**Hand-over: servo motor for a drive maker**

The customer makes 400 V three-phase servo drives and other motion components, and runs its own production lines and toolroom. Packaging-machine builders ask it for drive and motor together, so it wants its own AC servo motor: 0.75 kW, with a multiturn absolute encoder. It plans 30,000 a year and aims at a factory cost of about €130, bought-in parts included.

**Duty**
- 2.39 N·m continuous at 3,000 rpm, 7.2 N·m peak, 4,000 rpm top speed.
- Load inertia up to 52 kg cm², brought to 3,000 rpm within 0.3 s. The drive's tuning copes with up to 12 times the rotor's own inertia.
- Slow feeds must run smoothly: cogging below 2 % of rated torque.
- Belt pull of 400 N at the middle of the key and 150 N along the shaft, either way. Bearings must last 20,000 h at 3,000 rpm.
- Position known at power-up over 4,096 turns, 20 bits a turn, with no battery to change.
- No brake; vertical axes have their own.

**Surroundings**
- 40 °C, washed-down machines: IP65. Some motors bolt to oil-filled gearboxes, so oil reaches the shaft.
- Insulation and heating to IEC 60034-1.

**It must fit**
- 90 mm square flange, 80 h7 spigot 4 mm high, four 7 mm holes on a 100 mm circle. Fitters use M6 socket screws with small washers, from behind.
- Shaft end 19 h6, 30 mm long, tip 35 mm from the mounting face, 6 mm key, M6 centre thread.
- Existing cables: M23 power, M17 signal. The power outlet must turn through at least 270° on site.

**Limits**
- 225 mm behind the mounting face, 110 mm from shaft axis to the top of the connectors, 6 kg.

**Design reasoning**

**What the load asks of the motor**

Rated power is 2.39 N·m × 314 rad/s = 750 W. The harder number is the load inertia. The drive copes with a ratio of 12, so the rotor needs at least 52 / 12 = 4.3 kg cm².

The belt pulls 400 N at 22.5 mm ahead of the mounting face. With the bearing centres 11.9 and 145 mm behind that face, the front bearing carries 400 × 167.5 / 133.1 = 503 N and the rear one 103 N.

**A fat rotor**

A slim rotor would start faster unloaded, but inertia falls with the fourth power of diameter. At 43 mm instead of 53 mm and the same length, it keeps (43/53)⁴ = 43 % of its inertia, and the ratio passes 20. I take 53 mm over the magnets and leave the cores solid. Cores give about 2.6 kg cm², magnets 1.5, end rings 0.4, and shaft, band and bearing races the rest: about 5 in all.

Eight poles face twelve slots, so cogging repeats every 15°. The rotor is split into two 45 mm rings of magnets offset by half of that, 7.5°, which cancels the main part. Both cores are the same piece. The keyway lies 3.75° off a pole, so turning the second core over makes the offset.

At 4,000 rpm each 15.9 g magnet pulls outward with 0.0159 × 0.0241 × 419² = 67 N. A 0.3 mm aramid band holds the magnets at 8 × 67 N / (2π × 13.5 mm²) = 6 MPa, where aramid in epoxy stands over 1,000 MPa, and leaves 0.7 mm of air to the 55 mm stator bore.

**One-piece stator, wound through the slots**

Separate teeth could be wound outside the ring and would use the 2.4 mm lane that a winding needle needs between coils, up to 30 % more copper room. They also mean twelve joints and a bore that has to be held round. The cost aim decides for one-piece 0.5 mm laminations of M400-50A, 176 bonded into a 90 mm stack, with 2.6 mm slot openings.

Each tooth takes 42 turns of 0.56 mm wire, four coils in series to a phase, in star. With an estimated 1.03 mWb a pole, torque per ampere is 3/√2 × 4 pole pairs × 168 turns × 0.84 (for winding and offset) × 1.03 mWb = 1.2 N·m. Peak torque then needs about 6 A. At 4,000 rpm the motor generates about 300 V between lines, which leaves a 400 V drive some room.

Rated current is 2.1 A with iron and friction losses, so copper loss is 3 × 2.1² × 2.6 Ω = 34 W cold. That is 8.5 A/mm² in the wire, so the stack needs close contact with the housing.

Film liners stand 3 mm out of both stack ends. Moulded wedges close the slots and part neighbouring coils.

**Getting heat and torque into the housing**

A die-cast barrel would need draft: 1° over 110 mm is 1.9 mm a side, to be machined out of a wall that is only 3 to 4 mm over the stator. An extruded 6063 profile has none, and its corner channels give the M6 screws their way for nothing. It is sawn to 110 mm and bored from both ends.

The stack is 0.09 mm larger than its 82 mm seat and drops in with the housing at 180 °C. Aluminium outgrows steel by 0.0009 mm per kelvin here, so about 100 K of warming uses up the grip. Epoxy in a 30 mm long recess round the middle therefore carries the torque when hot. The shear is small: 7.2 N·m / 41 mm = 176 N over 7,700 mm².

**Shaft, bearings and oil**

The shaft is C45. Its highest nominal bending stress is at the relief under the front bearing's rear edge: 13.2 N·m / 717 mm³ = 18 MPa. Even a notch factor of 5 makes that only 90 MPa, and C45 endures about 250 MPa in rotating bending.

A sealed 6204 locates the shaft at the front, where the belt load passes straight into the flange. Its outer ring is bonded and wedged by a bevelled circlip. A sealed 6202 floats at the rear against a wave spring of 0.9 mm × 110 N/mm = 99 N. With 150 N pulling the same way, the 6204 sees 250 N along the shaft. Its equivalent load is 0.56 × 503 + 1.87 × 250 = 750 N, and (12,700/750)³ million turns is about 27,000 h at 3,000 rpm.

The front hub runs about 4 mm into the bore of the winding head, which saves that much length. The lip seal sits flush in the spigot with its spring side outward, toward gearbox oil, on a track hardened to 52 HRC.

**An encoder that must not feel the shaft's errors**

The encoder is a bought size 35 optical unit that keeps count of 4,096 turns without a battery. Its 1:10 cone sits in the shaft. Bolting its body rigidly to the shield would force shaft run-out into its small bearings. A flat 0.3 mm spring with four thin links holds the body against turning and gives way sideways and lengthwise. I estimate 8 N at 0.05 mm of run-out, to be tested.

**Castings and connectors**

Both shields, the encoder cover and the connector block are A380 die castings. At 30,000 a year the dies pay, and only seats, registers, grooves, faces and some holes need cutting. Each shield centres in an 84 mm register, clocked by a dowel. The registers' O-rings of 1.5 mm cord sit in 1.2 mm of depth, a 20 % squeeze.

The M23 outlet is a bought swivel elbow on four M3 screws; the M17 socket screws into the cover. Three power leads end in a keyed plug on a ring-shaped board that joins the coils. The rear hub carries a 39 mm collar into the board's 42 mm bore. The 1.5 mm gap is smaller than a 1.8 mm lead, so no lead can reach the shaft. The earth lead has its own M4 screw on a bare pad.

**Assembly and service**

The wound, impregnated stator goes into the hot housing. The rotor is pressed into the front shield, and both slide in as one. The rear shield is held off while the phase plug is seated; the leads have at least 85 mm of loop for this. Shaft seal, encoder and cover follow.

For service, four M3 screws free the cover. Once the plug, the spring's outer screws and the centre screw are out, an M4 screw in the encoder's hub pushes its cone out. The front bearing is bonded, so it is replaced together with its shield.

**Check against the brief**

- Peak torque 7.2 N·m: not shown yet. It takes about 6 A of the 6.3 A planned, and warm magnets give less flux; the flux is still to be measured, also hot, and the drive's peak current set by it.
- Continuous 2.39 N·m at 40 °C, and IEC 60034-1: to be tested. Heating is the tightest point of the design.
- 4,000 rpm: met by calculation without load, 300 V between lines of the drive's 400 V. The torque left there depends on the winding's inductance, still to be worked out.
- 3,000 rpm in 0.3 s: met, 57 kg cm² × 314 rad/s / 7.2 N·m = 0.25 s; 6.0 N·m would do.
- Inertia ratio up to 12: met, between 10 and 11.
- Cogging below 2 %: to be tested.
- 400 N, 150 N and 20,000 h: met by calculation, 27,000 h at the front bearing; how long the grease lasts when hot is to be tested. The wave spring works at an estimated 1,000 MPa and needs an endurance test.
- 20 bits, 4,096 turns, no battery: met by the bought encoder.
- IP65, and oil at the shaft: to be tested.
- Flange, spigot, holes and shaft end: met. An 11 mm washer clears the channel wall by only 0.1 mm, less than a casting varies, so the front shield's channels must be widened before release.
- M23 and M17: met. The outlet turns 328°. When it points rearward, only 30 mm stays free above the signal socket, so a tall straight signal plug needs the outlet turned aside. Such a plug also splits the 270°, which stays open until the customer tells us its plug's height; a tall one calls for an angled signal socket.
- Length: met, 15 + 110 + 39 + 36.5 = 200.5 mm of 225. Height: met, 96 mm of 110 above the axis.
- Mass: met on an estimate of about 5 kg, of 6 allowed.
- €130: not costed; a priced parts list has to come first. The one-piece laminations, identical rotor cores, extruded housing and near-net castings serve it.
- 30,000 a year: the tooled processes suit it.

design.py (build123d, millimetres) builds the pieces and their assembly, and ends with product, the parts list, where each made piece names the folder of its shop programs. Its other words: bodies: what moves as one, the first standing still; joins: how the copies of a body hold; joints: a tree, each at 0 in the pose drawn; holds_by: the pair that keeps a setting, or hand, or load; flexible: thin and springy; stops: copies that meet at the end of a range; cables: drawn only; order: each copy with the way it comes from, and how far; show: about six seconds of the product at work; stands: false if it is held, hung or bolted down; mounted: what a wall, door or bench holds; in_place: wound, tied or threaded where it sits; carries: the load of its use; yearly: how many are made in a year; spec: the ratings, loads, sizes and flows of such a product; drives: what moves each axis; tools: tool points with their payload. Part 1 of 3:

FILE: design.py
"""AC servo motor, 0.75 kW, 90 mm flange, with a multiturn absolute encoder.

Pieces on the motor's axis have their Z along the shaft, toward its tip, and their Y upward.
A station (..._Z) is a distance from the mounting face, negative toward the rear.
"""
import math

from build123d import *


# Outline of flange and body
FRAME = 90
CROWN_R = 280
AXIS_HEIGHT = FRAME / 2
CHANNEL_AT, CHANNEL_SPLAY, CHANNEL_R = 30, 3, 4.5  # room for an ISO 4762 M6 head on an ISO 7092 washer
EDGE_R = 0.8
STOCK = 0.5  # on machined faces of the die castings
LEAD_IN = 0.6

# Front shield; its face is an IM B5 flange with an 80 h7 spigot
FLANGE_T, FRONT_L, FLANGE_CORNER_R, FLANGE_DRAFT = 10, 15, 2.5, 1.2
SPIGOT_D, SPIGOT_H = 80, 4
MOUNT_PCD, MOUNT_HOLE_D = 100, 7
MOUNT_CORE_D = 7.5  # at the flange's back
POCKET_R, POCKET_W, POCKET_DEPTH, POCKET_COUNT = (25, 37), 21, 11, 3
FRONT_SCREW_AT, FRONT_HOLE_D = (-26, 39.5), 5.3
NOTCH_W, NOTCH_DEPTH = 10.8, 6.5
SEAL = (20, 35, 7)  # DIN 3760 shaft seal: bore, outside, width
SEAL_STOP_D = 32
FRONT_HUB_D, FRONT_HUB_Z = 53.6, -24.7  # leaves the 3.8 of DIN 472 behind the circlip
CORE_OUT_R, SHIELD_WALL, RIB_W, CORE_DRAFT, CAST_R = (27.6, 38.3), 3, 3, 3, 0.7
LOBE_CORE_AT, LOBE_CORE_DEPTH = (23, 39.6), 13
SMALL_CORE_D, SMALL_CORE_DEPTH, SMALL_CORES = 3, 9, [(17.4, 41.2), (41.2, 17.4), (27.3, 35.1)]

# Registers of both shields in the housing, each with its O-ring groove
REGISTER_D, REGISTER_PLAY, REGISTER_L, REGISTER_BORE = 84, 0.04, 5, 78  # H7/g6
GROOVE_FROM, GROOVE_W, GROOVE_D = 1.5, 2, 81.6
CORD = 1.5  # of all O-rings
CORD_RAMP = (0.5, 1.3)  # leads an O-ring into its bore

# ISO 2338 dowels clock both shields and the cover; each enters its hole before the register does
DOWEL_D, DOWEL_L, DOWEL_OUT = 4, 12, 6
DOWEL_PILOT_D, DOWEL_SEAT_D, DOWEL_HOLE_D, DOWEL_CORE_D = 3.8, DOWEL_D - 0.02, DOWEL_D + 0.1, 3.8  # drilled, reamed, clear and cored
DOWEL_HOLE_DEPTH = DOWEL_OUT + 1

# Housing
HOUSING_L = 110
SEAM_BREAK = 0.3
HOUSING_VOID_D, STATOR_SEAT_D, RELIEF_W, RELIEF_DEPTH = 80, 82, 2, 0.3
BOND_D, BOND_L = STATOR_SEAT_D + 0.2, 30  # recess for the epoxy that holds the stator when heat eases its fit
REGISTER_DEPTH = REGISTER_L + 0.3
SEAM_Z = -FRONT_L - HOUSING_L

# Rear shield, measured from its seam
REAR_L, REAR_DRAFT = 39, 0.8
RECESS_W, RECESS_DEPTH, RECESS_RAMP = 30, 1.5, (-7, -15)
REAR_SCREW_AT, REAR_HOLE_D, REAR_SINK_D, REAR_SINK_DEPTH = (24.2, 38.6), 4.5, 7.5, 25
SPARE_CORE_D, SPARE_CORE_DEPTH = 5, 11
REAR_WALL, CAVITY_DRAFT = 3.5, 1.5
DRUM_D, DRUM_TOP = 59, -28
REAR_HUB_D, REAR_HUB_TOP, SHAFT_HOLE_D = 43, -13.5, 20
GUARD_D, GUARD_BORE, GUARD_TOP = 39, 35.6, -4.5  # the hub runs on into the connection board's bore, and keeps the leads off the shaft
ENCODER_SEAT_D, ENCODER_LEDGE, ENCODER_RELIEF_D, ENCODER_FLOOR = 52, -34, 46, -31
COVER_REBATE_D, COVER_REBATE_DEPTH = 56.2, 1.15
BOSS_D, COVER_BOSS_TOP, SPRING_BOSS_TOP = 7.5, -26, -24.5
EARTH_AT, EARTH_BOSS_TOP, EARTH_BOSS_D = (-32, 0), -23, 8  # spot-faced, and masked against the paint
EARTH_LUG_T, EARTH_WASHER = 0.8, (4.3, 8, 0.5)  # DIN 6798 A
TOP_RIB_W, TOP_RIB_Y, TOP_RIB_FROM = 5.6, 35.2, -6.5
REAR_Z = SEAM_Z - REAR_L

# Connector block and power elbow; the elbow has the 28 mm flange and M23 x 1 mouth of a size 1 power receptacle
POWER_Z = -146
BLOCK_W, BLOCK_H, BLOCK_CORNER_R, BLOCK_DRAFT, BLOCK_SEAT_Y = 29, 11, 2.5, 1.6, 44
BLOCK_SEAT_W = BLOCK_W + 0.4
ELBOW_SCREW_PITCH = 22.6
PILOT_D, PILOT_L, LEAD_BORE_D = 16, 2, 13
GROMMET_L, GROMMET_PITCH = 15, 5
GASKET, GASKET_RECESS_D, GASKET_RECESS_DEPTH = (17, 23, 1.5), 24.6, 1.2
ELBOW_FLANGE_W, ELBOW_FLANGE_T = 28.3, 4
PLINTH_W, PLINTH_TOP, PLINTH_NOTCH_AT = 26.6, 9.3, 7.4
NECK_D, NECK_FOOT, BARREL_D, BARREL_Y, BARREL_END = 26.2, 12.8, 27, 27.3, -22
NOSE_W, NOSE_SHOULDER, NOSE_TIP, NOSE_FOOT, NOSE_BLEND = 14, 13.8, 16, 14.6, 2
HOOD_STEP, HOOD_TAB, HOOD_RISE, HOOD_SCREW_X = 33.4, 36.5, (8.5, 11.2), 11
HOOD_PANEL, HOOD_ARROW = (1, 10, 7), (14.5, 4.5, 3.5)  # from, length, width
HOOD_SEAL_X, HOOD_SEAL_BORE, HOOD_WINDOW_D, MITRE_WALL = -2, 16, 13.6, 2.5
HOOD_TONGUE = (-8.8, 6, 14.8, 16.4)  # tip, width, underside, top
FACE_GROOVE = (2.1, 1.15)  # width and depth for an O-ring
MOUTH_D, MOUTH_L = 23, 15
SWIVEL_D, PASSAGE_D, NECK_BORE = 22, 18, 14
LUG_R, LUG_SPAN, BASE_LUG_ANGLE = 15, 16, 160  # the swivel's stop
POWER_PIN_PITCH, POWER_PIN_X = 6, (-13, -33)

# Encoder cover, measured from its flange, and the M17 x 1 signal socket
COVER_L, COVER_EDGE, COVER_DRAFT = 36.5, 1, 0.9
COVER_SIDE_D, COVER_CROWN_D, COVER_CROWN_W = 41.6, 44.8, 33
SIGNAL_Z, PAD_W, PAD_Y = -190.5, 20, 23.5
COVER_FLANGE_D, COVER_FLANGE_T, COVER_PCD, COVER_HOLE_D = 72, 3.5, 64, 3.4
COVER_SPIGOT_L, COVER_SPIGOT_BORE, COVER_PLAY, COVER_BORE, COVER_END_WALL = 3, 48, 0.1, 37.6, 2
SOCKET_SEAT_D = PAD_W + 1
SOCKET_THREAD_D, SOCKET_THREAD_L = 14, 5  # M14 x 1
SOCKET_COLLAR_H, SOCKET_MOUTH_D, SOCKET_MOUTH_L = 4, 17, 11
SIGNAL_PIN_R = 3.6

# Stator: 12 slots, one needle-wound coil of 42 turns on each tooth; 3 mm or more lie between winding and earthed metal
SLOTS = 12
STACK_Z, STACK_L = -28.5, 90  # stacked to height within 0.5, and ends 1.5 short of the rear register
LAMINATION_T, LAMINATIONS = 0.5, 176  # the bonding varnish makes up the rest of the height
LAMINATION_PITCH = (STACK_L - LAMINATION_T) / (LAMINATIONS - 1)
STATOR_D, STATOR_BORE = STATOR_SEAT_D + 0.09, 55  # shrink fit
TAB_ANGLE, TAB_W, TAB_R, TAB_PLAY = 30, 4, 41.4, 0.3  # clocks the stack
TOOTH_W, SLOT_FRONT, SLOT_BACK, SLOT_OPENING, SLOT_R = 6.6, 28.7, 36.6, 2.6, 0.8
NEEDLE_LANE = 2.4  # between two coils, for a needle 2 wide
PEG_R, PEG_D, PEG_HOLE_D, PEG_L, PEG_COUNT, STACK_NOTCH_D = 37.8, 1.5, 1.7, 3, 3, 2
POST_R, POST_D, POST_LEAD = 36.9, 2.4, 3  # the posts find the board before the pins do
LINER_T, LINER_PLAY, LINER_OVERHANG = 0.25, 0.04, 3  # the resin fills the play
LINING = LINER_T + LINER_PLAY
LINER_L = STACK_L + 2 * LINER_OVERHANG
WEDGE_W, WEDGE_T, WEB_T, WEB_H, WEDGE_NOSE = 7.4, 0.8, 1.2, 6.4, (2.5, 1)  # the separator's foot and web
INSULATOR_D, INSULATOR_H, INSULATOR_WALL, INSULATOR_DRAFT = 77.2, 10, 1.5, 1
SADDLE_R, CHEEK_W, CHEEK_H = 1.5, 11.6, 8
SADDLE_H = LINER_OVERHANG + SADDLE_R
COIL_FROM, COIL_TO, WIRE_D = 30, 35.3, 0.63  # five layers of eight turns, and two turns more
TERMINAL_AT, TERMINAL_D, TERMINAL_L, TERMINAL_SEAT = (28.7, 2.1), 1, 8, 3
BOARD_D, BOARD_BORE, BOARD_T, BOARD_NOTCH_W, TERMINAL_HOLE_D = 76, 42, 1.6, 2.2, 1.3
PHASE_HEADER_R, PHASE_HEADER_ANGLE, PHASE_PITCH, PHASE_HOLE_D, LEAD_D = 29.6, 255, 5, 1.4, 1.8  # on the board, over a slot
PHASE_HEADER, PHASE_PLUG, PHASE_PLUG_SEAT, LEAD_BEND_R = (14.6, 5.6, 8), (13, 4, 12), 1, 3 * LEAD_D
STACK_END_Z = STACK_Z - STACK_L
BOARD_Z = STACK_END_Z - INSULATOR_H

# Rotor: 8 poles in two rings, offset against cogging
POLES, SKEW = 8, 7.5
CORE_D, CORE_L, CORE_BORE = 46, STACK_L / 2, 22
CORE_RIB, CORE_CHAMFER = (1.5, 0.8), (0.4, 0.2)  # the chamfer ends in a flat
BALANCE_GROOVE_W = 4.3  # opposite the keyway, balances what the key leaves empty; too narrow to take the key
MAGNET_T, MAGNET_EDGE, MAGNET_PLAY = 3.5, 1.1, 0.1
ROTOR_D = CORE_D + 2 * MAGNET_T
BAND_T = 0.3
RING_T, RING_HOLE_D, RING_PCD, RING_HOLES = 3, 4, 38, 8

# Bearings: bore, outside, width, inner ring's outside
FRONT_BEARING, FRONT_BEARING_Z = (20, 47, 14, 28.6), -4.9  # 6204, locating
REAR_BEARING, REAR_BEARING_Z = (15, 35, 11, 21.4), -139.5  # 6202, floating
FRONT_SEAT_D, REAR_SEAT_D = FRONT_BEARING[1] + 0.02, REAR_BEARING[1] + 0.02  # H7; the front ring is bonded, and an O-ring keeps the rear one from creeping
CREEP_GROOVE_D, CREEP_RING_Z = 37.4, REAR_BEARING_Z - REAR_BEARING[2] / 2
BORE_CLIP_D, BORE_CLIP_T, BORE_CLIP_GROOVE_D = 49.3, 1.75, 49.8
BORE_CLIP_BEVEL, BORE_CLIP_BEVEL_R = 15, 23  # wedges the circlip against the outer ring
SHAFT_CLIP_GROOVE, SHAFT_CLIP_T = (19, 1.3), 1.2  # DIN 471
WAVE, WAVE_GAP, WAVE_PRELOAD = (26.7, 34.5, 0.45), 2.3, 0.3  # 100 N and 1000 MPa as fitted
COLLAR_Z = FRONT_BEARING_Z - FRONT_BEARING[2]
REAR_SEAT_FLOOR = REAR_BEARING_Z - REAR_BEARING[2] - WAVE_GAP - SEAM_Z

# Shaft; its end is 19 h6 with a DIN 6885 key and a DIN 332 D centre hole
SHAFT_D, SHAFT_TIP_Z, SHAFT_SHOULDER_Z, TIP_CHAMFER = 19, 35, 5, 0.8
KEY_W, KEY_L, KEYWAY_DEPTH = 6, 25, 3.5
KEYWAY_W, HUB_KEYWAY_W = KEY_W - 0.03, KEY_W + 0.2  # P9 in the shaft, clear in the sintered cores
CENTRE_THREAD, CENTRE_SINK_D, CENTRE_GUIDE = (6, 16, 21), 9.6, (6.4, 5)
TRACK_D, FRONT_JOURNAL_D, REAR_JOURNAL_D = 19.98, 20.01, 15.01
COLLAR_D, NECK_SHAFT_D, TAIL_D = 26, 20, 14
CORE_SEAT_D = CORE_BORE - 0.03  # cores and rings slide on and are bonded; the key carries the torque
RING_Z = STACK_Z + RING_T
CORE_SEAT_END_Z, TAIL_Z, SHAFT_END_Z = -123, -151.5, -157
CORE_KEY_L, CORE_KEY_Z, HUB_KEYWAY_DEPTH = 32, STACK_Z - CORE_L, 2.8
TAPER_D, TAPER_L, TAPER = 8, 9, 1 / 10  # the encoder's 1:10 cone
TAPER_THREAD, TAPER_SINK_D, TAPER_RELIEF = (3, 17, 19.5), 9.4, (7.6, 0.9)  # a 60 degree centre guards the cone

# Encoder, size 35, and its spring
ENCODER_D, ENCODER_L, ENCODER_HUB_D, ENCODER_BOARD_T = 35, 19, 10, 1.2
ENCODER_PAD_H, JACK_THREAD = 1, (4, 6)  # an M4 screw in the hub pushes the cone out
SPRING_T, SPRING_D, SPRING_BORE, SPRING_EAR_W, SPRING_TONGUE_D = 0.3, 45, 14, 6.4, 4.8
SPRING_OUTER_AT, SPRING_INNER_AT, SPRING_HOLES = 21, 14, (2.9, 2.3)
LINK_W, LINK_AT, LINK_SPAN, SPRING_PLATE = 0.7, (18.9, 15.7), (23, 20), (33.6, 20.8)  # along X and along Y
ENCODER_Z = SEAM_Z + ENCODER_LEDGE - SPRING_T
HEADER_Y, HEADER, PLUG, PLUG_PITCH = -11, (12, 4.6, 5), (10, 3, 6), 1.25
ENCODER_SCREW_SEAT, ENCODER_HUB_END, ENCODER_PORT_D = -13.5, -17, 8  # hub and screw end under the board, out of the harness's reach
FOLD_W, FOLD_R = 8, 4.5  # of the harness in the cover

# Shipping protection
CAP_WALL = 1
POWER_CAP_L, POWER_CAP_RIM = 17, (27.2, 3)
SIGNAL_CAP_L = 12.5
NET_Z, NET_T, NET_STRANDS, NET_CELL, NET_STRAND_W = (4.8, 38.5), 0.9, 15, 11.2, 1.2
NET_R, NET_KEY_R, NET_KEY_AT, NET_FLARE = SHAFT_D / 2 - 0.03, 6, 6.6, (1.6, 1.2)
TIE_Z, TIE_W, TIE_T, TIE_HEAD_AT = 24, 2.6, 1, 4.5

PITCH = {2: 0.4, 2.5: 0.45, 3: 0.5, 4: 0.7, 5: 0.8, 6: 1}
DRILL_POINT = 140
COVER_TAP, SPRING_TAP, BLOCK_TAP, EARTH_TAP = (3, 7.5, 9), (2.5, 5.6, 6.8), (3, 6, 7.2), (4, 8.5, 10)  # size, thread, drill
FRONT_TAP, REAR_TAP = (5, 14, 16.5), (4, 13, 15)
UP = (Align.CENTER, Align.CENTER, Align.MIN)
DOWN = (Align.CENTER, Align.CENTER, Align.MAX)
OVER = Rot(0, 180, 0)


def tan(degrees):
    return math.tan(math.radians(degrees))


def polar(radius, degrees):
    return radius * math.cos(math.radians(degrees)), radius * math.sin(math.radians(degrees))


def turn(point, degrees):
    c, s = polar(1, degrees)
    return point[0] * c - point[1] * s, point[0] * s + point[1] * c


def pattern(point, count=4):
    return [turn(point, k * 360 / count) for k in range(count)]


MOUNT_HOLES = pattern(polar(MOUNT_PCD / 2, 45))
FRONT_SCREWS = pattern(FRONT_SCREW_AT)
REAR_SCREWS = pattern(REAR_SCREW_AT)
SPARE_LOBES = [(-x, y) for x, y in REAR_SCREWS]
FRONT_DOWEL, REAR_DOWEL, COVER_DOWEL = LOBE_CORE_AT, SPARE_LOBES[0], (COVER_PCD / 2, 0)
COVER_SCREWS = pattern(polar(COVER_PCD / 2, 45))
ELBOW_SCREWS = pattern((ELBOW_SCREW_PITCH / 2, ELBOW_SCREW_PITCH / 2))
SPRING_SCREWS = pattern((SPRING_OUTER_AT, 0), 2)
ENCODER_SCREWS = pattern((0, SPRING_INNER_AT), 2)
RING_HOLE_CENTRES = pattern((RING_PCD / 2, 0), RING_HOLES)
PEGS, POSTS = pattern((0, PEG_R), PEG_COUNT), pattern((0, POST_R), PEG_COUNT)
PEG_HOLES = pattern((0, PEG_R), 2 * PEG_COUNT)
STACK_NOTCHES = pattern((STATOR_D / 2, 0), 2 * PEG_COUNT)
HALF_SLOT = 180 / SLOTS
TOOTH_ANGLES = [k * 360 / SLOTS for k in range(SLOTS)]
SLOT_ANGLES = [a + HALF_SLOT for a in TOOTH_ANGLES]
TOOTH_TERMINALS = [(TERMINAL_AT[0], side * TERMINAL_AT[1]) for side in (-1, 1)]
TERMINALS = [turn(at, a) for a in TOOTH_ANGLES for at in TOOTH_TERMINALS]
PHASE_R = {phase: PHASE_HEADER_R + (k - 1) * PHASE_PITCH for k, phase in enumerate("UVW")}
PHASE_PADS = {phase: polar(r, PHASE_HEADER_ANGLE) for phase, r in PHASE_R.items()}


# Sketches that several pieces share


def half_section(points):
    """A closed (radius, z) outline, to be revolved about Z."""
    with BuildSketch(Plane.XZ) as section:
        Polygon(*points, align=None)
    return section.sketch


def crowned_square(corner_r=0.0, inset=0.0):
    with BuildSketch() as outline:
        Rectangle(FRAME + 2, FRAME + 2)
        for centre in pattern((FRAME / 2 - CROWN_R, 0)):
            with Locations(Pos(*centre) * Rot(0, 0, 45)):
                Circle(CROWN_R - inset, mode=Mode.INTERSECT)
        if corner_r:
            fillet(outline.vertices(), corner_r)
    return outline.sketch


def corner_channel(inset=0.0, far=FRAME / 2 + 5):
    """Leads a key to a mounting bolt."""
    root = CHANNEL_AT - inset
    wall = root - (far - root) * tan(CHANNEL_SPLAY)
    with BuildSketch() as channel:
        Polygon((root, root), (far, wall), (far, far), (wall, far), align=None)
        fillet(channel.vertices().sort_by_distance((0, 0, 0))[0], CHANNEL_R + inset)
    return channel.sketch


def body_outline(inset=0.0, edge_r=EDGE_R):
    with BuildSketch() as outline:
        add(crowned_square(inset=inset))
        with PolarLocations(0, 4):
            add(corner_channel(inset), mode=Mode.SUBTRACT)
        fillet([v for v in outline.vertices() if math.hypot(v.X, v.Y) > MOUNT_PCD / 2], edge_r)
    return outline.sketch


def drill_point(d):
    return d / 2 / tan(DRILL_POINT / 2)


def blind_hole(d, depth, pilot_d, drilled):
    """The room of a drilled hole whose mouth is opened to d, from z = 0 downward."""
    mouth = [(d / 2, 0), (d / 2, -depth), (pilot_d / 2, -depth)] if d > pilot_d else [(d / 2, 0)]
    with BuildPart() as hole:
        revolve(half_section([(0, 0), *mouth, (pilot_d / 2, -drilled), (0, -drilled - drill_point(pilot_d))]), Axis.Z)
    return hole.part


def tapped_hole(size, thread, drilled):
    return blind_hole(size, thread, size - PITCH[size], drilled)


def dowel_depths(out):
    """How deep the seat is reamed and drilled for a dowel that stands out so far."""
    return DOWEL_L - out + 0.3, DOWEL_L - out + 1.3


def dowel_seat(out):
    reamed, drilled = dowel_depths(out)
    return blind_hole(DOWEL_SEAT_D, reamed, DOWEL_PILOT_D, drilled)


def dowel_hole():
    return blind_hole(DOWEL_HOLE_D, DOWEL_HOLE_DEPTH, DOWEL_HOLE_D, DOWEL_HOLE_DEPTH)


def frustum(d, z, height, draft, tip_r=0.0):
    """A round boss or core pin that is d across at z and narrows toward z + height."""
    with BuildPart() as pin:
        revolve(half_section([(0, z), (d / 2, z), (d / 2 - abs(height) * tan(draft), z + height), (0, z + height)]), Axis.Z)
        if tip_r:
            fillet(pin.edges().group_by(Axis.Z)[-(height > 0)], tip_r)
    return pin.part


def drafted(outline, z, height, draft, tip_r=0.0):
    """A flat outline raised from z by height (downward if negative), narrowing by the draft; tip_r rounds the narrow end."""
    with BuildPart() as prism:
        for face in outline.faces():
            narrow = Face(face.outer_wire().offset_2d(-abs(height) * tan(draft), Kind.INTERSECTION))
            loft([face.moved(Pos(0, 0, z)), narrow.moved(Pos(0, 0, z + height))], ruled=True)
        if tip_r:
            fillet(prism.edges().group_by(Axis.Z)[-(height > 0)], tip_r)
    return prism.part


def edges_at(builder, z, within):
    """The edges that lie at the height z, nearer to the axis than within."""
    level = builder.edges().filter_by_position(Axis.Z, z - 0.001, z + 0.001).filter_by(Plane.XY)
    return [edge for edge in level if math.hypot((edge @ 0.5).X, (edge @ 0.5).Y) < within]


def register_contour(face, way):
    """A shield's joint face and register, from outside in; way is the register's direction along Z."""
    r = (REGISTER_D - REGISTER_PLAY) / 2
    steps = [(FRAME * 0.7, 0), (r, 0), (r, GROOVE_FROM), (GROOVE_D / 2, GROOVE_FROM), (GROOVE_D / 2, GROOVE_FROM + GROOVE_W), (r, GROOVE_FROM + GROOVE_W),
             (r, REGISTER_L - LEAD_IN), (r - LEAD_IN, REGISTER_L), (REGISTER_BORE / 2 - 1, REGISTER_L)]
    return [(radius, face + way * h) for radius, h in steps]


def above(contour, z):
    """The room between an open contour and the height z."""
    return half_section([*contour, (contour[-1][0], z), (contour[0][0], z)])


def inside(contour):
    """The room between a bore's contour and the axis."""
    return half_section([(0, contour[0][1]), *contour, (0, contour[-1][1])])


# Front shield

SEAL_FLOOR = SPIGOT_H - SEAL[2]
SPIGOT_CONTOUR = [(FRAME * 0.7, 0), (SPIGOT_D / 2, 0), (SPIGOT_D / 2, SPIGOT_H - LEAD_IN), (SPIGOT_D / 2 - LEAD_IN, SPIGOT_H)]
SEAL_BORE = [(SEAL[1] / 2 + LEAD_IN / 2, SPIGOT_H), (SEAL[1] / 2, SPIGOT_H - LEAD_IN), (SEAL[1] / 2, SEAL_FLOOR), (SEAL_STOP_D / 2, SEAL_FLOOR)]
FRONT_SEAT = [(FRONT_SEAT_D / 2 + LEAD_IN / 2, FRONT_HUB_Z), (FRONT_SEAT_D / 2, FRONT_HUB_Z + LEAD_IN / 2), (FRONT_SEAT_D / 2, FRONT_BEARING_Z),
              (SEAL_STOP_D / 2, FRONT_BEARING_Z), (SEAL_STOP_D / 2, SEAL_FLOOR)]
BORE_CLIP_RISE = (BORE_CLIP_GROOVE_D / 2 - BORE_CLIP_BEVEL_R) * tan(BORE_CLIP_BEVEL)
# the groove begins under the bearing's edge, so that the circlip bears on the ring
BORE_CLIP_GROOVE = [(BORE_CLIP_BEVEL_R, COLLAR_Z - BORE_CLIP_T), (BORE_CLIP_GROOVE_D / 2, COLLAR_Z - BORE_CLIP_T + BORE_CLIP_RISE), (BORE_CLIP_GROOVE_D / 2, COLLAR_Z + LEAD_IN / 2)]
FRONT_PARTING = -FRONT_L - STOCK


def flange_channels(far=FRAME / 2 + 5):
    """The corner channels run on from the seam to the flange's back."""
    ends = ((-FLANGE_T, 0), (FRONT_PARTING, (-FLANGE_T - FRONT_PARTING) * tan(CAVITY_DRAFT)))
    with BuildPart() as channel:
        loft([corner_channel(inset, far).moved(Pos(0, 0, z)) for z, inset in ends], ruled=True)
    with BuildPart() as channels:
        with PolarLocations(0, 4):
            add(channel.part)
    return channels.part


def front_shield_casting():
    ring_end, hub_end = -FRONT_L - REGISTER_L - STOCK, FRONT_HUB_Z - STOCK
    with BuildSketch() as pocket_strips:
        with PolarLocations(POCKET_R[1], POCKET_COUNT, -90):
            Rectangle(POCKET_R[1], POCKET_W)
    with BuildSketch() as pockets:
        Circle(POCKET_R[1])
        Circle(POCKET_R[0], mode=Mode.SUBTRACT)
        add(pocket_strips.sketch, mode=Mode.INTERSECT)
        fillet(pockets.vertices(), 1.4)
    with BuildSketch() as core_outs:  # between the pockets, each divided by a rib
        Circle(CORE_OUT_R[1])
        Circle(CORE_OUT_R[0], mode=Mode.SUBTRACT)
        with PolarLocations(POCKET_R[1], POCKET_COUNT, -90):
            Rectangle(POCKET_R[1], POCKET_W + 2 * SHIELD_WALL - 1, mode=Mode.SUBTRACT)
        with PolarLocations(POCKET_R[1], POCKET_COUNT, 90):
            Rectangle(POCKET_R[1], RIB_W, mode=Mode.SUBTRACT)
        fillet(core_outs.vertices(), 1.8)
    with BuildSketch() as shallow_cores:  # behind the pockets
        Circle(CORE_OUT_R[1])
        Circle(CORE_OUT_R[0], mode=Mode.SUBTRACT)
        add(pocket_strips.sketch, mode=Mode.INTERSECT)
        fillet(shallow_cores.vertices(), 1.8)
    with BuildSketch() as notch:
        with Locations((FRONT_SCREW_AT[0], FRONT_SCREW_AT[1] + NOTCH_W / 2)):
            SlotCenterToCenter(NOTCH_W, NOTCH_W, rotation=90)
    with BuildPart() as casting:
        add(drafted(crowned_square(FLANGE_CORNER_R), FRONT_PARTING, STOCK - FRONT_PARTING, FLANGE_DRAFT))
        add(flange_channels(), mode=Mode.SUBTRACT)
        add(frustum(SPIGOT_D + 2 * STOCK + 0.2, STOCK, SPIGOT_H - STOCK, 2))
        revolve(half_section([(REGISTER_BORE / 2 - 0.3, FRONT_PARTING), (REGISTER_D / 2 + STOCK + 0.2, FRONT_PARTING),
                              (REGISTER_D / 2 + STOCK, ring_end), (REGISTER_BORE / 2, ring_end)]), Axis.Z)
        add(frustum(FRONT_HUB_D + 0.7, FRONT_PARTING, hub_end - FRONT_PARTING, 2))
        add(drafted(pockets.sketch, SPIGOT_H, -POCKET_DEPTH, 2, CAST_R), mode=Mode.SUBTRACT)
        fillet(edges_at(casting, SPIGOT_H, POCKET_R[1] + 1), CAST_R)
        add(drafted(core_outs.sketch, FRONT_PARTING, SPIGOT_H - SHIELD_WALL - FRONT_PARTING, CORE_DRAFT, CAST_R), mode=Mode.SUBTRACT)
        add(drafted(shallow_cores.sketch, FRONT_PARTING, SPIGOT_H - POCKET_DEPTH - SHIELD_WALL - FRONT_PARTING, 4, CAST_R), mode=Mode.SUBTRACT)
        with PolarLocations(0, 4):
            add(drafted(notch.sketch, STOCK, -NOTCH_DEPTH - STOCK, 2), mode=Mode.SUBTRACT)
        # the lobes are cored from the seam; one core hole is opened for the dowel
        with Locations(*pattern(LOBE_CORE_AT)):
            add(frustum(DOWEL_CORE_D, FRONT_PARTING, LOBE_CORE_DEPTH, 2, CAST_R), mode=Mode.SUBTRACT)
        with Locations(*[at for core in SMALL_CORES for at in pattern(core)]):
            add(frustum(SMALL_CORE_D, FRONT_PARTING, SMALL_CORE_DEPTH, CORE_DRAFT, CAST_R), mode=Mode.SUBTRACT)
        # cored bore, mounting holes and screw holes
        seal_r, stop_r, seat_r = SEAL[1] / 2 - STOCK, SEAL_STOP_D / 2 - STOCK, FRONT_SEAT_D / 2 - STOCK
        revolve(inside([(seal_r + 0.2, SPIGOT_H), (seal_r - 0.2, SEAL_FLOOR + STOCK), (stop_r + 0.1, SEAL_FLOOR + STOCK), (stop_r - 0.1, FRONT_BEARING_Z - STOCK),
                        (seat_r - 0.4, FRONT_BEARING_Z - STOCK), (seat_r + 0.3, hub_end)]), Axis.Z, mode=Mode.SUBTRACT)
        with Locations(*MOUNT_HOLES):
            add(frustum(MOUNT_CORE_D, -FLANGE_T, FLANGE_T + STOCK, 2), mode=Mode.SUBTRACT)
        with Locations(*FRONT_SCREWS):
            add(frustum(FRONT_HOLE_D - 0.5, -NOTCH_DEPTH, FRONT_PARTING + NOTCH_DEPTH, 2.5), mode=Mode.SUBTRACT)
    return casting.part


def make_front_shield():
    with BuildPart() as shield:
        add(front_shield_casting())
        revolve(above(SPIGOT_CONTOUR, SPIGOT_H + 1), Axis.Z, mode=Mode.SUBTRACT)
        revolve(above(register_contour(-FRONT_L, -1), FRONT_HUB_Z), Axis.Z, mode=Mode.SUBTRACT)
        revolve(inside(SEAL_BORE), Axis.Z, mode=Mode.SUBTRACT)
        revolve(inside(FRONT_SEAT), Axis.Z, mode=Mode.SUBTRACT)
        with Locations((0, 0, FRONT_HUB_Z)):
            Cylinder(FRONT_HUB_D, 1, align=DOWN, mode=Mode.SUBTRACT)
        revolve(inside(BORE_CLIP_GROOVE), Axis.Z, mode=Mode.SUBTRACT)
        with Locations(*MOUNT_HOLES):
            Hole(MOUNT_HOLE_D / 2)
        with Locations(*FRONT_SCREWS):
            Hole(FRONT_HOLE_D / 2)
        with Locations(Pos(*FRONT_DOWEL, -FRONT_L) * OVER):
            add(dowel_hole(), mode=Mode.SUBTRACT)
    return shield.part


# Housing: z = 0 is its front end

STATOR_STOP = STACK_Z + FRONT_L
HOUSING_FRONT_BORE = [(REGISTER_D / 2 + CORD_RAMP[0], 0), (REGISTER_D / 2, -CORD_RAMP[1]), (REGISTER_D / 2, -REGISTER_DEPTH), (HOUSING_VOID_D / 2, -REGISTER_DEPTH)]
HOUSING_REAR_BORE = [*[(r, -HOUSING_L - z) for r, z in HOUSING_FRONT_BORE[:3]], (STATOR_SEAT_D / 2 + LEAD_IN / 2, REGISTER_DEPTH - HOUSING_L),
                     (STATOR_SEAT_D / 2, REGISTER_DEPTH + LEAD_IN / 2 - HOUSING_L), (STATOR_SEAT_D / 2, STATOR_STOP), (HOUSING_VOID_D / 2, STATOR_STOP)]
BOND_AT = STATOR_STOP - STACK_L / 2
BOND_RECESS = [(STATOR_SEAT_D / 2, BOND_AT - BOND_L / 2 - LEAD_IN), (BOND_D / 2, BOND_AT - BOND_L / 2), (BOND_D / 2, BOND_AT + BOND_L / 2), (STATOR_SEAT_D / 2, BOND_AT + BOND_L / 2 + LEAD_IN)]


def housing_void():
    """The extruded bore, with the groove for the stack's tab; the registers are bored clear of it."""
    with BuildSketch() as void:
        Circle(HOUSING_VOID_D / 2)
        with PolarLocations(TAB_R + TAB_PLAY, 1, TAB_ANGLE):
            RectangleRounded(TAB_W, TAB_W + 2 * TAB_PLAY, 0.5, align=(Align.MAX, Align.CENTER))
    return void.sketch


def make_housing():
    with BuildPart() as housing:
        extrude(body_outline(), HOUSING_L, dir=(0, 0, -1))
        chamfer(housing.edges().filter_by(Plane.XY), SEAM_BREAK)
        extrude(housing_void(), HOUSING_L, dir=(0, 0, -1), mode=Mode.SUBTRACT)
        revolve(inside(HOUSING_FRONT_BORE), Axis.Z, mode=Mode.SUBTRACT)
        revolve(inside(HOUSING_REAR_BORE), Axis.Z, mode=Mode.SUBTRACT)
        revolve(inside(BOND_RECESS), Axis.Z, mode=Mode.SUBTRACT)
        with Locations((0, 0, STATOR_STOP)):
            Cylinder(STATOR_SEAT_D / 2 + RELIEF_DEPTH, RELIEF_W, align=DOWN, mode=Mode.SUBTRACT)
        with Locations(*FRONT_SCREWS):
            add(tapped_hole(*FRONT_TAP), mode=Mode.SUBTRACT)
        with Locations(*[Pos(*at, -HOUSING_L) * OVER for at in REAR_SCREWS]):
            add(tapped_hole(*REAR_TAP), mode=Mode.SUBTRACT)
        with Locations(Pos(*FRONT_DOWEL), Pos(*REAR_DOWEL, -HOUSING_L) * OVER):
            add(dowel_seat(DOWEL_OUT), mode=Mode.SUBTRACT)
    return housing.part


# Rear shield: z = 0 is the seam

BLOCK_AT = POWER_Z - SEAM_Z
REAR_FLOOR = REAR_WALL - REAR_L
REAR_SEAT = [(GUARD_BORE / 2 + LEAD_IN, GUARD_TOP), (GUARD_BORE / 2, GUARD_TOP - LEAD_IN), (GUARD_BORE / 2, REAR_HUB_TOP), (REAR_SEAT_D / 2, REAR_HUB_TOP - LEAD_IN),
             (REAR_SEAT_D / 2, REAR_SEAT_FLOOR), (SHAFT_HOLE_D / 2, REAR_SEAT_FLOOR)]
ENCODER_SEAT = [(COVER_REBATE_D / 2, -REAR_L), (COVER_REBATE_D / 2, COVER_REBATE_DEPTH - REAR_L), (ENCODER_SEAT_D / 2 + LEAD_IN / 2, COVER_REBATE_DEPTH - REAR_L),
                (ENCODER_SEAT_D / 2, COVER_REBATE_DEPTH + LEAD_IN / 2 - REAR_L), (ENCODER_SEAT_D / 2, ENCODER_LEDGE)]
BLOCK_SEAT = Plane((0, BLOCK_SEAT_Y, BLOCK_AT), x_dir=(1, 0, 0), z_dir=(0, 1, 0))


def side_recess():
    """The shallow panel in the +X side, which ramps out toward the seam."""
    with BuildPart() as recess:
        for z, depth in ((RECESS_RAMP[0], -0.1), (RECESS_RAMP[1], RECESS_DEPTH), (-REAR_L - 1, RECESS_DEPTH)):
            floor, half, sag = FRAME / 2 + (z - STOCK) * tan(REAR_DRAFT) - depth, RECESS_W / 2 - RECESS_DEPTH - z * tan(REAR_DRAFT), RECESS_W ** 2 / 8 / CROWN_R
            with BuildSketch(Plane.XY.offset(z)):
                with BuildLine():
                    ThreePointArc((floor - sag, -half), (floor, 0), (floor - sag, half))
                    Polyline((floor - sag, half), (floor + 3, half + 4), (floor + 3, -half - 4), (floor - sag, -half))
                make_face()
        loft(ruled=True)
    return recess.part


def rear_shield_casting():
    top, guard_top, rear = REGISTER_L + STOCK, GUARD_TOP + STOCK, -REAR_L - STOCK
    wall_r = REGISTER_BORE / 2 + 1
    with BuildSketch() as relief:  # under the encoder's spring, leaving two pads
        Circle(ENCODER_RELIEF_D / 2)
        with PolarLocations(ENCODER_RELIEF_D / 2 + 1, 2):
            SlotCenterToCenter(2 * (ENCODER_RELIEF_D / 2 + 1 - SPRING_OUTER_AT), SPRING_EAR_W - 0.4, mode=Mode.SUBTRACT)
    with BuildPart() as top_rib:  # takes two of the elbow's screws
        for z in (REAR_FLOOR, TOP_RIB_FROM):
            grow = 2 * (TOP_RIB_FROM - z) * tan(CAVITY_DRAFT)
            with BuildSketch(Plane.XY.offset(z)):
                with Locations((0, TOP_RIB_Y + TOP_RIB_W / 2)):
                    RectangleRounded(TOP_RIB_W + grow, TOP_RIB_W + grow, 2)
        loft()
    with BuildSketch() as ribs:  # from the hub to the wall
        with PolarLocations((REAR_HUB_D / 2 - 2 + wall_r) / 2, 4, 45):
            Rectangle(wall_r - REAR_HUB_D / 2 + 2, RIB_W)
    with BuildPart() as casting:
        loft([body_outline((STOCK - z) * tan(REAR_DRAFT)).moved(Pos(0, 0, z)) for z in (STOCK, rear)], ruled=True)
        add(frustum(REGISTER_D + 2 * STOCK + 0.4, STOCK, REGISTER_L, 2))
        with PolarLocations(0, 2):
            add(side_recess(), mode=Mode.SUBTRACT)
        add(frustum(REGISTER_BORE, top, REAR_FLOOR - top, CAVITY_DRAFT, CAST_R), mode=Mode.SUBTRACT)
        add(frustum(DRUM_D + 0.6, REAR_FLOOR, DRUM_TOP - REAR_FLOOR, CORE_DRAFT))
        add(frustum(REAR_HUB_D + 1, DRUM_TOP, REAR_HUB_TOP - DRUM_TOP, 2))
        add(frustum(GUARD_D + 0.6, REAR_HUB_TOP, guard_top - REAR_HUB_TOP, 2))
        fillet(edges_at(casting, REAR_HUB_TOP, GUARD_D / 2 + 1), CAST_R)
        add(drafted(ribs.sketch, REAR_FLOOR, SPRING_BOSS_TOP - REAR_FLOOR, CAVITY_DRAFT))
        with GridLocations(ELBOW_SCREW_PITCH, 0, 2, 1):
            add(top_rib.part)
        with Locations(*COVER_SCREWS, COVER_DOWEL):
            add(frustum(BOSS_D + 0.6, REAR_FLOOR, COVER_BOSS_TOP - REAR_FLOOR, 2))
        with Locations(*SPRING_SCREWS):
            add(frustum(BOSS_D, DRUM_TOP, SPRING_BOSS_TOP - DRUM_TOP, CORE_DRAFT))
        with Locations(EARTH_AT):
            add(frustum(EARTH_BOSS_D + 0.8, REAR_FLOOR, EARTH_BOSS_TOP + STOCK - REAR_FLOOR, 2))
        fillet(edges_at(casting, DRUM_TOP, DRUM_D / 2 - 0.5), CAST_R)
        # all eight lobes are cored from both ends; four of them take the screws, and one the dowel
        sink_floor = REAR_SINK_DEPTH - REAR_L - STOCK
        with Locations(*REAR_SCREWS, *SPARE_LOBES):
            add(frustum(REAR_SINK_D - 0.2, rear, sink_floor - rear, 2), mode=Mode.SUBTRACT)
        with Locations(*REAR_SCREWS):
            add(frustum(REAR_HOLE_D - 0.2, STOCK, sink_floor - STOCK, 2.5), mode=Mode.SUBTRACT)
        with Locations(*SPARE_LOBES[1:]):
            add(frustum(SPARE_CORE_D, STOCK, -SPARE_CORE_DEPTH - STOCK, CORE_DRAFT, CAST_R), mode=Mode.SUBTRACT)
        with Locations(REAR_DOWEL):
            add(frustum(DOWEL_CORE_D, STOCK, -SPARE_CORE_DEPTH - STOCK, 2, CAST_R), mode=Mode.SUBTRACT)
        # cored bearing seat, shaft hole and encoder seat
        seat_r = REAR_SEAT_D / 2 - STOCK
        revolve(inside([(GUARD_BORE / 2 - STOCK + 0.2, guard_top), (seat_r - 0.3, REAR_SEAT_FLOOR + STOCK), (SHAFT_HOLE_D / 2 + 0.1, REAR_SEAT_FLOOR + STOCK), (SHAFT_HOLE_D / 2 - 0.1, ENCODER_FLOOR)]),
                Axis.Z, mode=Mode.SUBTRACT)
        add(frustum(ENCODER_SEAT_D - STOCK, rear, ENCODER_LEDGE - STOCK - rear, 4), mode=Mode.SUBTRACT)
        add(drafted(relief.sketch, ENCODER_LEDGE - STOCK, ENCODER_FLOOR - ENCODER_LEDGE + STOCK, 4), mode=Mode.SUBTRACT)
    return casting.part


def make_rear_shield():
    with BuildPart() as shield:
        add(rear_shield_casting())
        revolve(above(register_contour(0, 1), REGISTER_L + 1), Axis.Z, mode=Mode.SUBTRACT)
        revolve(inside(REAR_SEAT), Axis.Z, mode=Mode.SUBTRACT)
        revolve(inside(ENCODER_SEAT), Axis.Z, mode=Mode.SUBTRACT)
        with Locations((0, 0, GUARD_TOP)):
            Cylinder(GUARD_D / 2 + 1, 1, align=UP, mode=Mode.SUBTRACT)
        with Locations((0, 0, -REAR_L)):
            Cylinder(FRAME, 1, align=DOWN, mode=Mode.SUBTRACT)
        with Locations(Plane.XY.offset(-REAR_L).rotated((180, 0, 0))):
            with Locations(*[(x, -y) for x, y in REAR_SCREWS]):
                CounterBoreHole(REAR_HOLE_D / 2, REAR_SINK_D / 2, REAR_SINK_DEPTH)
            with Locations(*COVER_SCREWS):
                add(tapped_hole(*COVER_TAP), mode=Mode.SUBTRACT)
            with Locations(*[(*at, -REAR_L - ENCODER_LEDGE) for at in SPRING_SCREWS]):
                add(tapped_hole(*SPRING_TAP), mode=Mode.SUBTRACT)
        with Locations(Pos(*COVER_DOWEL, -REAR_L) * OVER):
            add(dowel_seat(COVER_FLANGE_T), mode=Mode.SUBTRACT)
        with Locations(REAR_DOWEL):
            add(dowel_hole(), mode=Mode.SUBTRACT)
        with Locations((0, 0, CREEP_RING_Z - SEAM_Z)):
            Cylinder(CREEP_GROOVE_D / 2, GROOVE_W, mode=Mode.SUBTRACT)
        with Locations((*EARTH_AT, EARTH_BOSS_TOP)):
            Cylinder(EARTH_BOSS_D / 2 + 1, 1, align=UP, mode=Mode.SUBTRACT)
            add(tapped_hole(*EARTH_TAP), mode=Mode.SUBTRACT)
        # seat of the connector block, with the leads' way
        with BuildSketch(BLOCK_SEAT):
            RectangleRounded(BLOCK_SEAT_W, BLOCK_SEAT_W, BLOCK_CORNER_R + 0.2)
        extrude(amount=2, mode=Mode.SUBTRACT)
        with Locations(BLOCK_SEAT):
            Cylinder(PILOT_D / 2, BLOCK_SEAT_Y - TOP_RIB_Y + 1, align=DOWN, mode=Mode.SUBTRACT)
            with Locations(*ELBOW_SCREWS):
                add(tapped_hole(*BLOCK_TAP), mode=Mode.SUBTRACT)
    return shield.part


# Encoder cover: z = 0 is its flange's face

SOCKET_AT = SIGNAL_Z - REAR_Z
COVER_SPIGOT_R = (ENCODER_SEAT_D - COVER_PLAY) / 2
COVER_CONTOUR = [(COVER_FLANGE_D / 2 + 3, 0), (COVER_SPIGOT_R, 0), (COVER_SPIGOT_R, COVER_SPIGOT_L - LEAD_IN), (COVER_SPIGOT_R - LEAD_IN, COVER_SPIGOT_L),
                 (COVER_SPIGOT_BORE / 2 - 1, COVER_SPIGOT_L)]
SOCKET_SEAT = Plane((0, PAD_Y, SOCKET_AT), x_dir=(1, 0, 0), z_dir=(0, 1, 0))


def encoder_cover_casting():
    pad_root = PAD_Y + STOCK / 2 - SOCKET_AT * tan(COVER_DRAFT)
    with BuildSketch() as section:
        Circle(COVER_CROWN_D / 2)
        Rectangle(COVER_CROWN_W, COVER_CROWN_D + 1, mode=Mode.INTERSECT)
        Circle(COVER_SIDE_D / 2)
    with BuildPart() as cup:
        add(drafted(section.sketch, 0, -COVER_L, COVER_DRAFT))
        chamfer(cup.edges().group_by(Axis.Z)[0], COVER_EDGE)
    with BuildPart() as pad:
        with BuildSketch(Plane.XZ.offset(-COVER_BORE / 3)):
            with BuildLine():
                flare = PAD_W / 2 - SOCKET_AT * tan(COVER_DRAFT)
                Polyline((-PAD_W / 2, SOCKET_AT), (-flare, 0), (flare, 0), (PAD_W / 2, SOCKET_AT))
                ThreePointArc((PAD_W / 2, SOCKET_AT), (0, SOCKET_AT - PAD_W / 2 + 0.2), (-PAD_W / 2, SOCKET_AT))
            make_face()
        extrude(amount=PAD_Y, dir=(0, 1, 0))
        split(bisect_by=Plane((0, pad_root, 0), z_dir=(0, 1, -tan(COVER_DRAFT))), keep=Keep.BOTTOM)
    with BuildPart() as casting:
        add(cup.part)
        add(pad.part)
        add(frustum(COVER_FLANGE_D, STOCK, -COVER_FLANGE_T - STOCK, CORE_DRAFT))
        fillet(edges_at(casting, -COVER_FLANGE_T, COVER_PCD / 2), COVER_EDGE)
        add(frustum(ENCODER_SEAT_D + 2 * STOCK + 0.2, STOCK, COVER_SPIGOT_L, 2))
        floor = COVER_END_WALL - COVER_L
        revolve(inside([(COVER_SPIGOT_BORE / 2 + 0.1, COVER_SPIGOT_L + STOCK), (COVER_SPIGOT_BORE / 2 - 0.2, 0), (COVER_BORE / 2 + 1, 0), (COVER_BORE / 2, -1),
                        (COVER_BORE / 2 + floor * tan(1.3), floor + 1), (COVER_BORE / 2 + floor * tan(1.3) - 1, floor)]), Axis.Z, mode=Mode.SUBTRACT)
    return casting.part


def make_encoder_cover():
    with BuildPart() as cover:
        add(encoder_cover_casting())
        revolve(above(COVER_CONTOUR, COVER_SPIGOT_L + 1), Axis.Z, mode=Mode.SUBTRACT)
        with Locations(*COVER_SCREWS):
            Hole(COVER_HOLE_D / 2)
        with Locations(COVER_DOWEL):
            Hole(DOWEL_HOLE_D / 2)
        with Locations(SOCKET_SEAT):
            Cylinder(SOCKET_SEAT_D / 2, 2, align=UP, mode=Mode.SUBTRACT)
            Cylinder(SOCKET_THREAD_D / 2, PAD_Y / 2, align=DOWN, mode=Mode.SUBTRACT)
    return cover.part


# Connector block and its gaskets: z = 0 is the block's seat

GROMMET_SEAT = BLOCK_H - GASKET_RECESS_DEPTH - PILOT_L
LEAD_BORE = [(LEAD_BORE_D / 2 + 0.5, GROMMET_SEAT), (LEAD_BORE_D / 2, -PILOT_L)]
GROMMET_HOLES = pattern((GROMMET_PITCH / 2, GROMMET_PITCH / 2))


def make_connector_block():
    pilot_r, floor, top = PILOT_D / 2 - 0.1, GASKET_RECESS_DEPTH, BLOCK_H - GASKET_RECESS_DEPTH
    with BuildSketch() as plan:
        RectangleRounded(BLOCK_W, BLOCK_W, BLOCK_CORNER_R)
    with BuildPart() as block:
        add(drafted(plan.sketch, 0, BLOCK_H, BLOCK_DRAFT))
        add(frustum(GASKET_RECESS_D, 0, floor, 5), mode=Mode.SUBTRACT)
        add(frustum(2 * pilot_r, floor, -floor - PILOT_L, CORE_DRAFT))
        fillet(edges_at(block, floor, GASKET[0] / 2), 0.5)
        revolve(inside([(GASKET_RECESS_D / 2, BLOCK_H), (GASKET_RECESS_D / 2 - 0.1, top), (PILOT_D / 2 + 0.2, top), (PILOT_D / 2, GROMMET_SEAT),
                        *LEAD_BORE]), Axis.Z, mode=Mode.SUBTRACT)
        with Locations(*ELBOW_SCREWS):
            add(frustum(4.1, 0, BLOCK_H, 2), mode=Mode.SUBTRACT)
    return block.part


def ring(bore, outside, height):
    with BuildPart() as part:
        Cylinder(outside / 2, height, align=UP)
        Hole(bore / 2)
    return part.part


def make_connector_gasket():
    return ring(*GASKET)


def make_lead_grommet():
    """Grips the four leads, so that the swivel's twist stays above it; the elbow's pilot holds its flange down."""
    flange_r, top = PILOT_D / 2 - 0.2, BLOCK_H - PILOT_L
    with BuildPart() as grommet:
        revolve(inside([(flange_r, top), (flange_r, GROMMET_SEAT), *LEAD_BORE, (LEAD_BORE_D / 2 - 0.5, top - GROMMET_L)]), Axis.Z)
        with Locations(*[(*at, top) for at in GROMMET_HOLES]):
            CounterSinkHole(LEAD_D / 2, LEAD_D / 2 + LEAD_IN, counter_sink_angle=60)
    return grommet.part


# Shaft: z = 0 is the mounting face

CLIP_FRONT_Z, JOURNAL_STEP_Z = FRONT_BEARING_Z + SHAFT_CLIP_GROOVE[1], FRONT_BEARING_Z + 0.5
SHAFT_FRONT = [(SHAFT_D / 2 - TIP_CHAMFER, SHAFT_TIP_Z), (SHAFT_D / 2, SHAFT_TIP_Z - TIP_CHAMFER), (SHAFT_D / 2, SHAFT_SHOULDER_Z),
               (TRACK_D / 2, SHAFT_SHOULDER_Z), (TRACK_D / 2, JOURNAL_STEP_Z), (FRONT_JOURNAL_D / 2, JOURNAL_STEP_Z), (FRONT_JOURNAL_D / 2, COLLAR_Z),
               (COLLAR_D / 2, COLLAR_Z), (COLLAR_D / 2, RING_Z)]

SHAFT_REAR = [(TAIL_D / 2 - LEAD_IN, SHAFT_END_Z), (TAIL_D / 2, SHAFT_END_Z + LEAD_IN), (TAIL_D / 2, TAIL_Z), (REAR_JOURNAL_D / 2, TAIL_Z + 1), (REAR_JOURNAL_D / 2, REAR_BEARING_Z),
              (NECK_SHAFT_D / 2, REAR_BEARING_Z), (NECK_SHAFT_D / 2, CORE_SEAT_END_Z), (CORE_SEAT_D / 2 - 0.4, CORE_SEAT_END_Z), (CORE_SEAT_D / 2, CORE_SEAT_END_Z + 1),
              (CORE_SEAT_D / 2, RING_Z), (COLLAR_D / 2, RING_Z)]
# root diameter, rear edge and width of the circlip's groove and the grinding reliefs
SHAFT_GROOVES = [(SHAFT_D - RELIEF_DEPTH, SHAFT_SHOULDER_Z, 1.3), (SHAFT_CLIP_GROOVE[0], FRONT_BEARING_Z, SHAFT_CLIP_GROOVE[1]), (FRONT_BEARING[0] - 2 * RELIEF_DEPTH, COLLAR_Z, 1.3),
                 (CORE_BORE - 2 * RELIEF_DEPTH, RING_Z - 1.3, 1.3), (REAR_BEARING[0] - 2 * RELIEF_DEPTH, REAR_BEARING_Z - 1.3, 1.3)]
TAPER_BORE = [(TAPER_D / 2, SHAFT_END_Z), ((TAPER_D - TAPER * TAPER_L) / 2, SHAFT_END_Z + TAPER_L)]
KEY_SEAT, CORE_KEY_SEAT = SHAFT_D / 2 - KEYWAY_DEPTH, CORE_BORE / 2 - KEYWAY_DEPTH


def key_plane(seat, z):
    """The floor of a keyway on the shaft's underside, its x along the shaft."""
    return Plane((0, -seat, z), x_dir=(0, 0, 1), z_dir=(0, -1, 0))


def make_shaft():
    guide_d, guide_l = CENTRE_GUIDE
    with BuildPart() as shaft:
        revolve(inside([*SHAFT_FRONT, *SHAFT_REAR[-2::-1]]), Axis.Z)
        for d, z, width in SHAFT_GROOVES:
            with Locations((0, 0, z)):
                add(ring(d, COLLAR_D + 2, width), mode=Mode.SUBTRACT)
        with Locations((0, 0, SHAFT_TIP_Z)):
            add(tapped_hole(*CENTRE_THREAD), mode=Mode.SUBTRACT)
            revolve(inside([(CENTRE_SINK_D / 2, SHAFT_TIP_Z), (guide_d / 2, SHAFT_TIP_Z - (CENTRE_SINK_D - guide_d) / 2 / tan(30)), (guide_d / 2, SHAFT_TIP_Z - guide_l),
                            (2.5, SHAFT_TIP_Z - guide_l - drill_point(guide_d - 5))]), Axis.Z, mode=Mode.SUBTRACT)
        revolve(inside(TAPER_BORE), Axis.Z, mode=Mode.SUBTRACT)
        with Locations((0, 0, SHAFT_END_Z)):
            Cone(TAPER_SINK_D / 2, 0, TAPER_SINK_D / 2 / tan(30), align=UP, mode=Mode.SUBTRACT)
        with Locations((0, 0, SHAFT_END_Z + TAPER_L)):
            Cylinder(TAPER_RELIEF[0] / 2, TAPER_RELIEF[1], align=DOWN, mode=Mode.SUBTRACT)
        with Locations(Pos(0, 0, SHAFT_END_Z) * Rot(180, 0, 0)):
            add(blind_hole(guide_d, TAPER_L, guide_d, TAPER_L), mode=Mode.SUBTRACT)
            add(tapped_hole(*TAPER_THREAD), mode=Mode.SUBTRACT)
        with BuildSketch(key_plane(KEY_SEAT, SHAFT_TIP_Z)):
            SlotOverall(2 * KEY_L, KEYWAY_W)
        extrude(amount=KEY_W, mode=Mode.SUBTRACT)
        with BuildSketch(key_plane(CORE_KEY_SEAT, CORE_KEY_Z)):
            SlotOverall(CORE_KEY_L, KEYWAY_W)
        extrude(amount=KEY_W, mode=Mode.SUBTRACT)
    return shaft.part


def parallel_key(length, square_end):
    with BuildPart() as key:
        with BuildSketch() as plan:
            SlotOverall(length, KEY_W)
            if square_end:
                Rectangle(length / 2, KEY_W, align=(Align.MIN, Align.CENTER))
        extrude(amount=KEY_W)
        chamfer(key.edges().group_by(Axis.Z)[-1], 0.3)
    return key.part


def make_output_key():
    return parallel_key(KEY_L, True)


def make_core_key():
    return parallel_key(CORE_KEY_L, False)


# Rotor


def core_outline(bore):
    """Ribs part the magnets; the keyway lies half the skew off a pole, so a core that is turned over is offset by all of it."""
    with BuildSketch() as outline:
        Circle(CORE_D / 2)
        with PolarLocations(CORE_D / 2, POLES, (360 / POLES + SKEW) / 2):
            Rectangle(2 * CORE_RIB[1], CORE_RIB[0])
        Circle(bore / 2, mode=Mode.SUBTRACT)
        with Locations((0, -CORE_BORE / 2)):
            RectangleRounded(HUB_KEYWAY_W, 2 * HUB_KEYWAY_DEPTH, 0.25, mode=Mode.SUBTRACT)
        with Locations((0, CORE_BORE / 2)):
            RectangleRounded(BALANCE_GROOVE_W, 2 * HUB_KEYWAY_DEPTH, 0.25, mode=Mode.SUBTRACT)
    return outline.sketch


def make_rotor_core(bore=CORE_BORE):
    (depth, flat), end = CORE_CHAMFER, CORE_L / 2
    with BuildPart() as core:
        extrude(core_outline(bore), end, both=True)
        for way in (1, -1):
            revolve(inside([(CORE_BORE / 2 + flat + depth, way * end), (CORE_BORE / 2 + flat, way * (end - depth))]), Axis.Z, mode=Mode.SUBTRACT)
    return core.part


def make_magnet():
    """A crowned segment about the rotor's axis, its middle on +X."""
    half = 180 / POLES - math.degrees((CORE_RIB[0] / 2 + MAGNET_PLAY) / (CORE_D / 2))
    foot, edge = polar(CORE_D / 2, half), polar(CORE_D / 2 + MAGNET_EDGE, half)
    with BuildPart() as magnet:
        with BuildSketch():
            with BuildLine():
                ThreePointArc((foot[0], -foot[1]), (CORE_D / 2, 0), foot)
                Line(foot, edge)
                ThreePointArc(edge, (ROTOR_D / 2, 0), (edge[0], -edge[1]))
                Line((edge[0], -edge[1]), (foot[0], -foot[1]))
            make_face()
        extrude(amount=CORE_L / 2, both=True)
    return magnet.part


def make_balance_ring():
    with BuildPart() as disc:
        add(ring(CORE_BORE, ROTOR_D, RING_T))
        with Locations(*RING_HOLE_CENTRES):
            Hole(RING_HOLE_D / 2)
    return disc.part


def make_rotor_band():
    return ring(ROTOR_D, ROTOR_D + 2 * BAND_T, STACK_L + 2 * RING_T)


# Stator: teeth lie on X and Y; a slot's outline is drawn about +X


def slot_flank(x):
    """Half the slot's width at x from the axis."""
    return x * tan(HALF_SLOT) - TOOTH_W / 2 / math.cos(math.radians(HALF_SLOT))


def slot_outline(inset=0.0):
    front, back, shift = SLOT_FRONT + inset, SLOT_BACK - inset, inset / math.cos(math.radians(HALF_SLOT))
    with BuildSketch() as slot:
        Polygon((front, shift - slot_flank(front)), (back, shift - slot_flank(back)), (back, slot_flank(back) - shift), (front, slot_flank(front) - shift), align=None)
        fillet(slot.vertices(), SLOT_R - inset)
    return slot.sketch


def make_stator_lamination():
    with BuildPart() as lamination:
        with BuildSketch():
            Circle(STATOR_D / 2)
            with PolarLocations(TAB_R, 1, TAB_ANGLE):
                Rectangle(TAB_W, TAB_W, align=(Align.MAX, Align.CENTER))
            Circle(STATOR_BORE / 2, mode=Mode.SUBTRACT)
            with PolarLocations(0, SLOTS, HALF_SLOT):
                add(slot_outline(), mode=Mode.SUBTRACT)
            with PolarLocations(STATOR_BORE / 2 + 1, SLOTS, HALF_SLOT):
                Rectangle(4, SLOT_OPENING, mode=Mode.SUBTRACT)
            with Locations(*PEG_HOLES):
                Circle(PEG_HOLE_D / 2, mode=Mode.SUBTRACT)
            with Locations(*STACK_NOTCHES):
                Circle(STACK_NOTCH_D / 2, mode=Mode.SUBTRACT)
        extrude(amount=LAMINATION_T)
    return lamination.part


def make_slot_liner():
    """Folded from film; its lips cover the tooth tips up to the slot's opening."""
    with BuildPart() as liner:
        with BuildSketch():
            add(slot_outline(LINER_PLAY))
            add(slot_outline(LINING), mode=Mode.SUBTRACT)
            with Locations((SLOT_FRONT, 0)):
                Rectangle(2, SLOT_OPENING, mode=Mode.SUBTRACT)
        extrude(amount=LINER_L / 2, both=True)
    return liner.part


def make_phase_separator():
    """A T-shaped slot wedge: its foot laps both lips of the liner and shuts the slot, and its web stands in the needle's lane."""
    nose_l, nose_w = WEDGE_NOSE
    half = [(LINER_L / 2 - nose_l, -WEDGE_W / 2), (LINER_L / 2, nose_w - WEDGE_W / 2), (LINER_L / 2, WEDGE_W / 2 - nose_w), (LINER_L / 2 - nose_l, WEDGE_W / 2)]
    with BuildPart() as wedge:
        with BuildSketch():
            Polygon(*half, *[turn(corner, 180) for corner in half], align=None)
        extrude(amount=WEDGE_T)
        for z, length, thickness in ((WEDGE_T, LINER_L - 0.4, WEB_T), (WEDGE_T + WEB_H, LINER_L - 2 * nose_w, WEB_T - 2 * WEB_H * tan(1))):
            with BuildSketch(Plane.XY.offset(z)):
                SlotOverall(length, thickness)
        loft(ruled=True)
    return wedge.part


def cheek_outline(inset):
    """Its middle stops the coil and holds the terminal pins; its wings stop the liners' lips, and let the wedges pass."""
    lip = (SLOT_FRONT + LINING - 0.05 - inset) / math.cos(math.radians(HALF_SLOT))
    root, tip = TOOTH_W / 2 - 0.1 - inset, CHEEK_W / 2 - inset
    side = [(COIL_FROM - inset, root), *[(lip - v * tan(HALF_SLOT), v) for v in (root, tip)], (STATOR_BORE / 4, tip)]
    with BuildSketch() as cheek:
        Polygon(*[(u, -v) for u, v in side[::-1]], *side, align=None)
        Circle(STATOR_BORE / 2 + inset, mode=Mode.SUBTRACT)
    return cheek.sketch
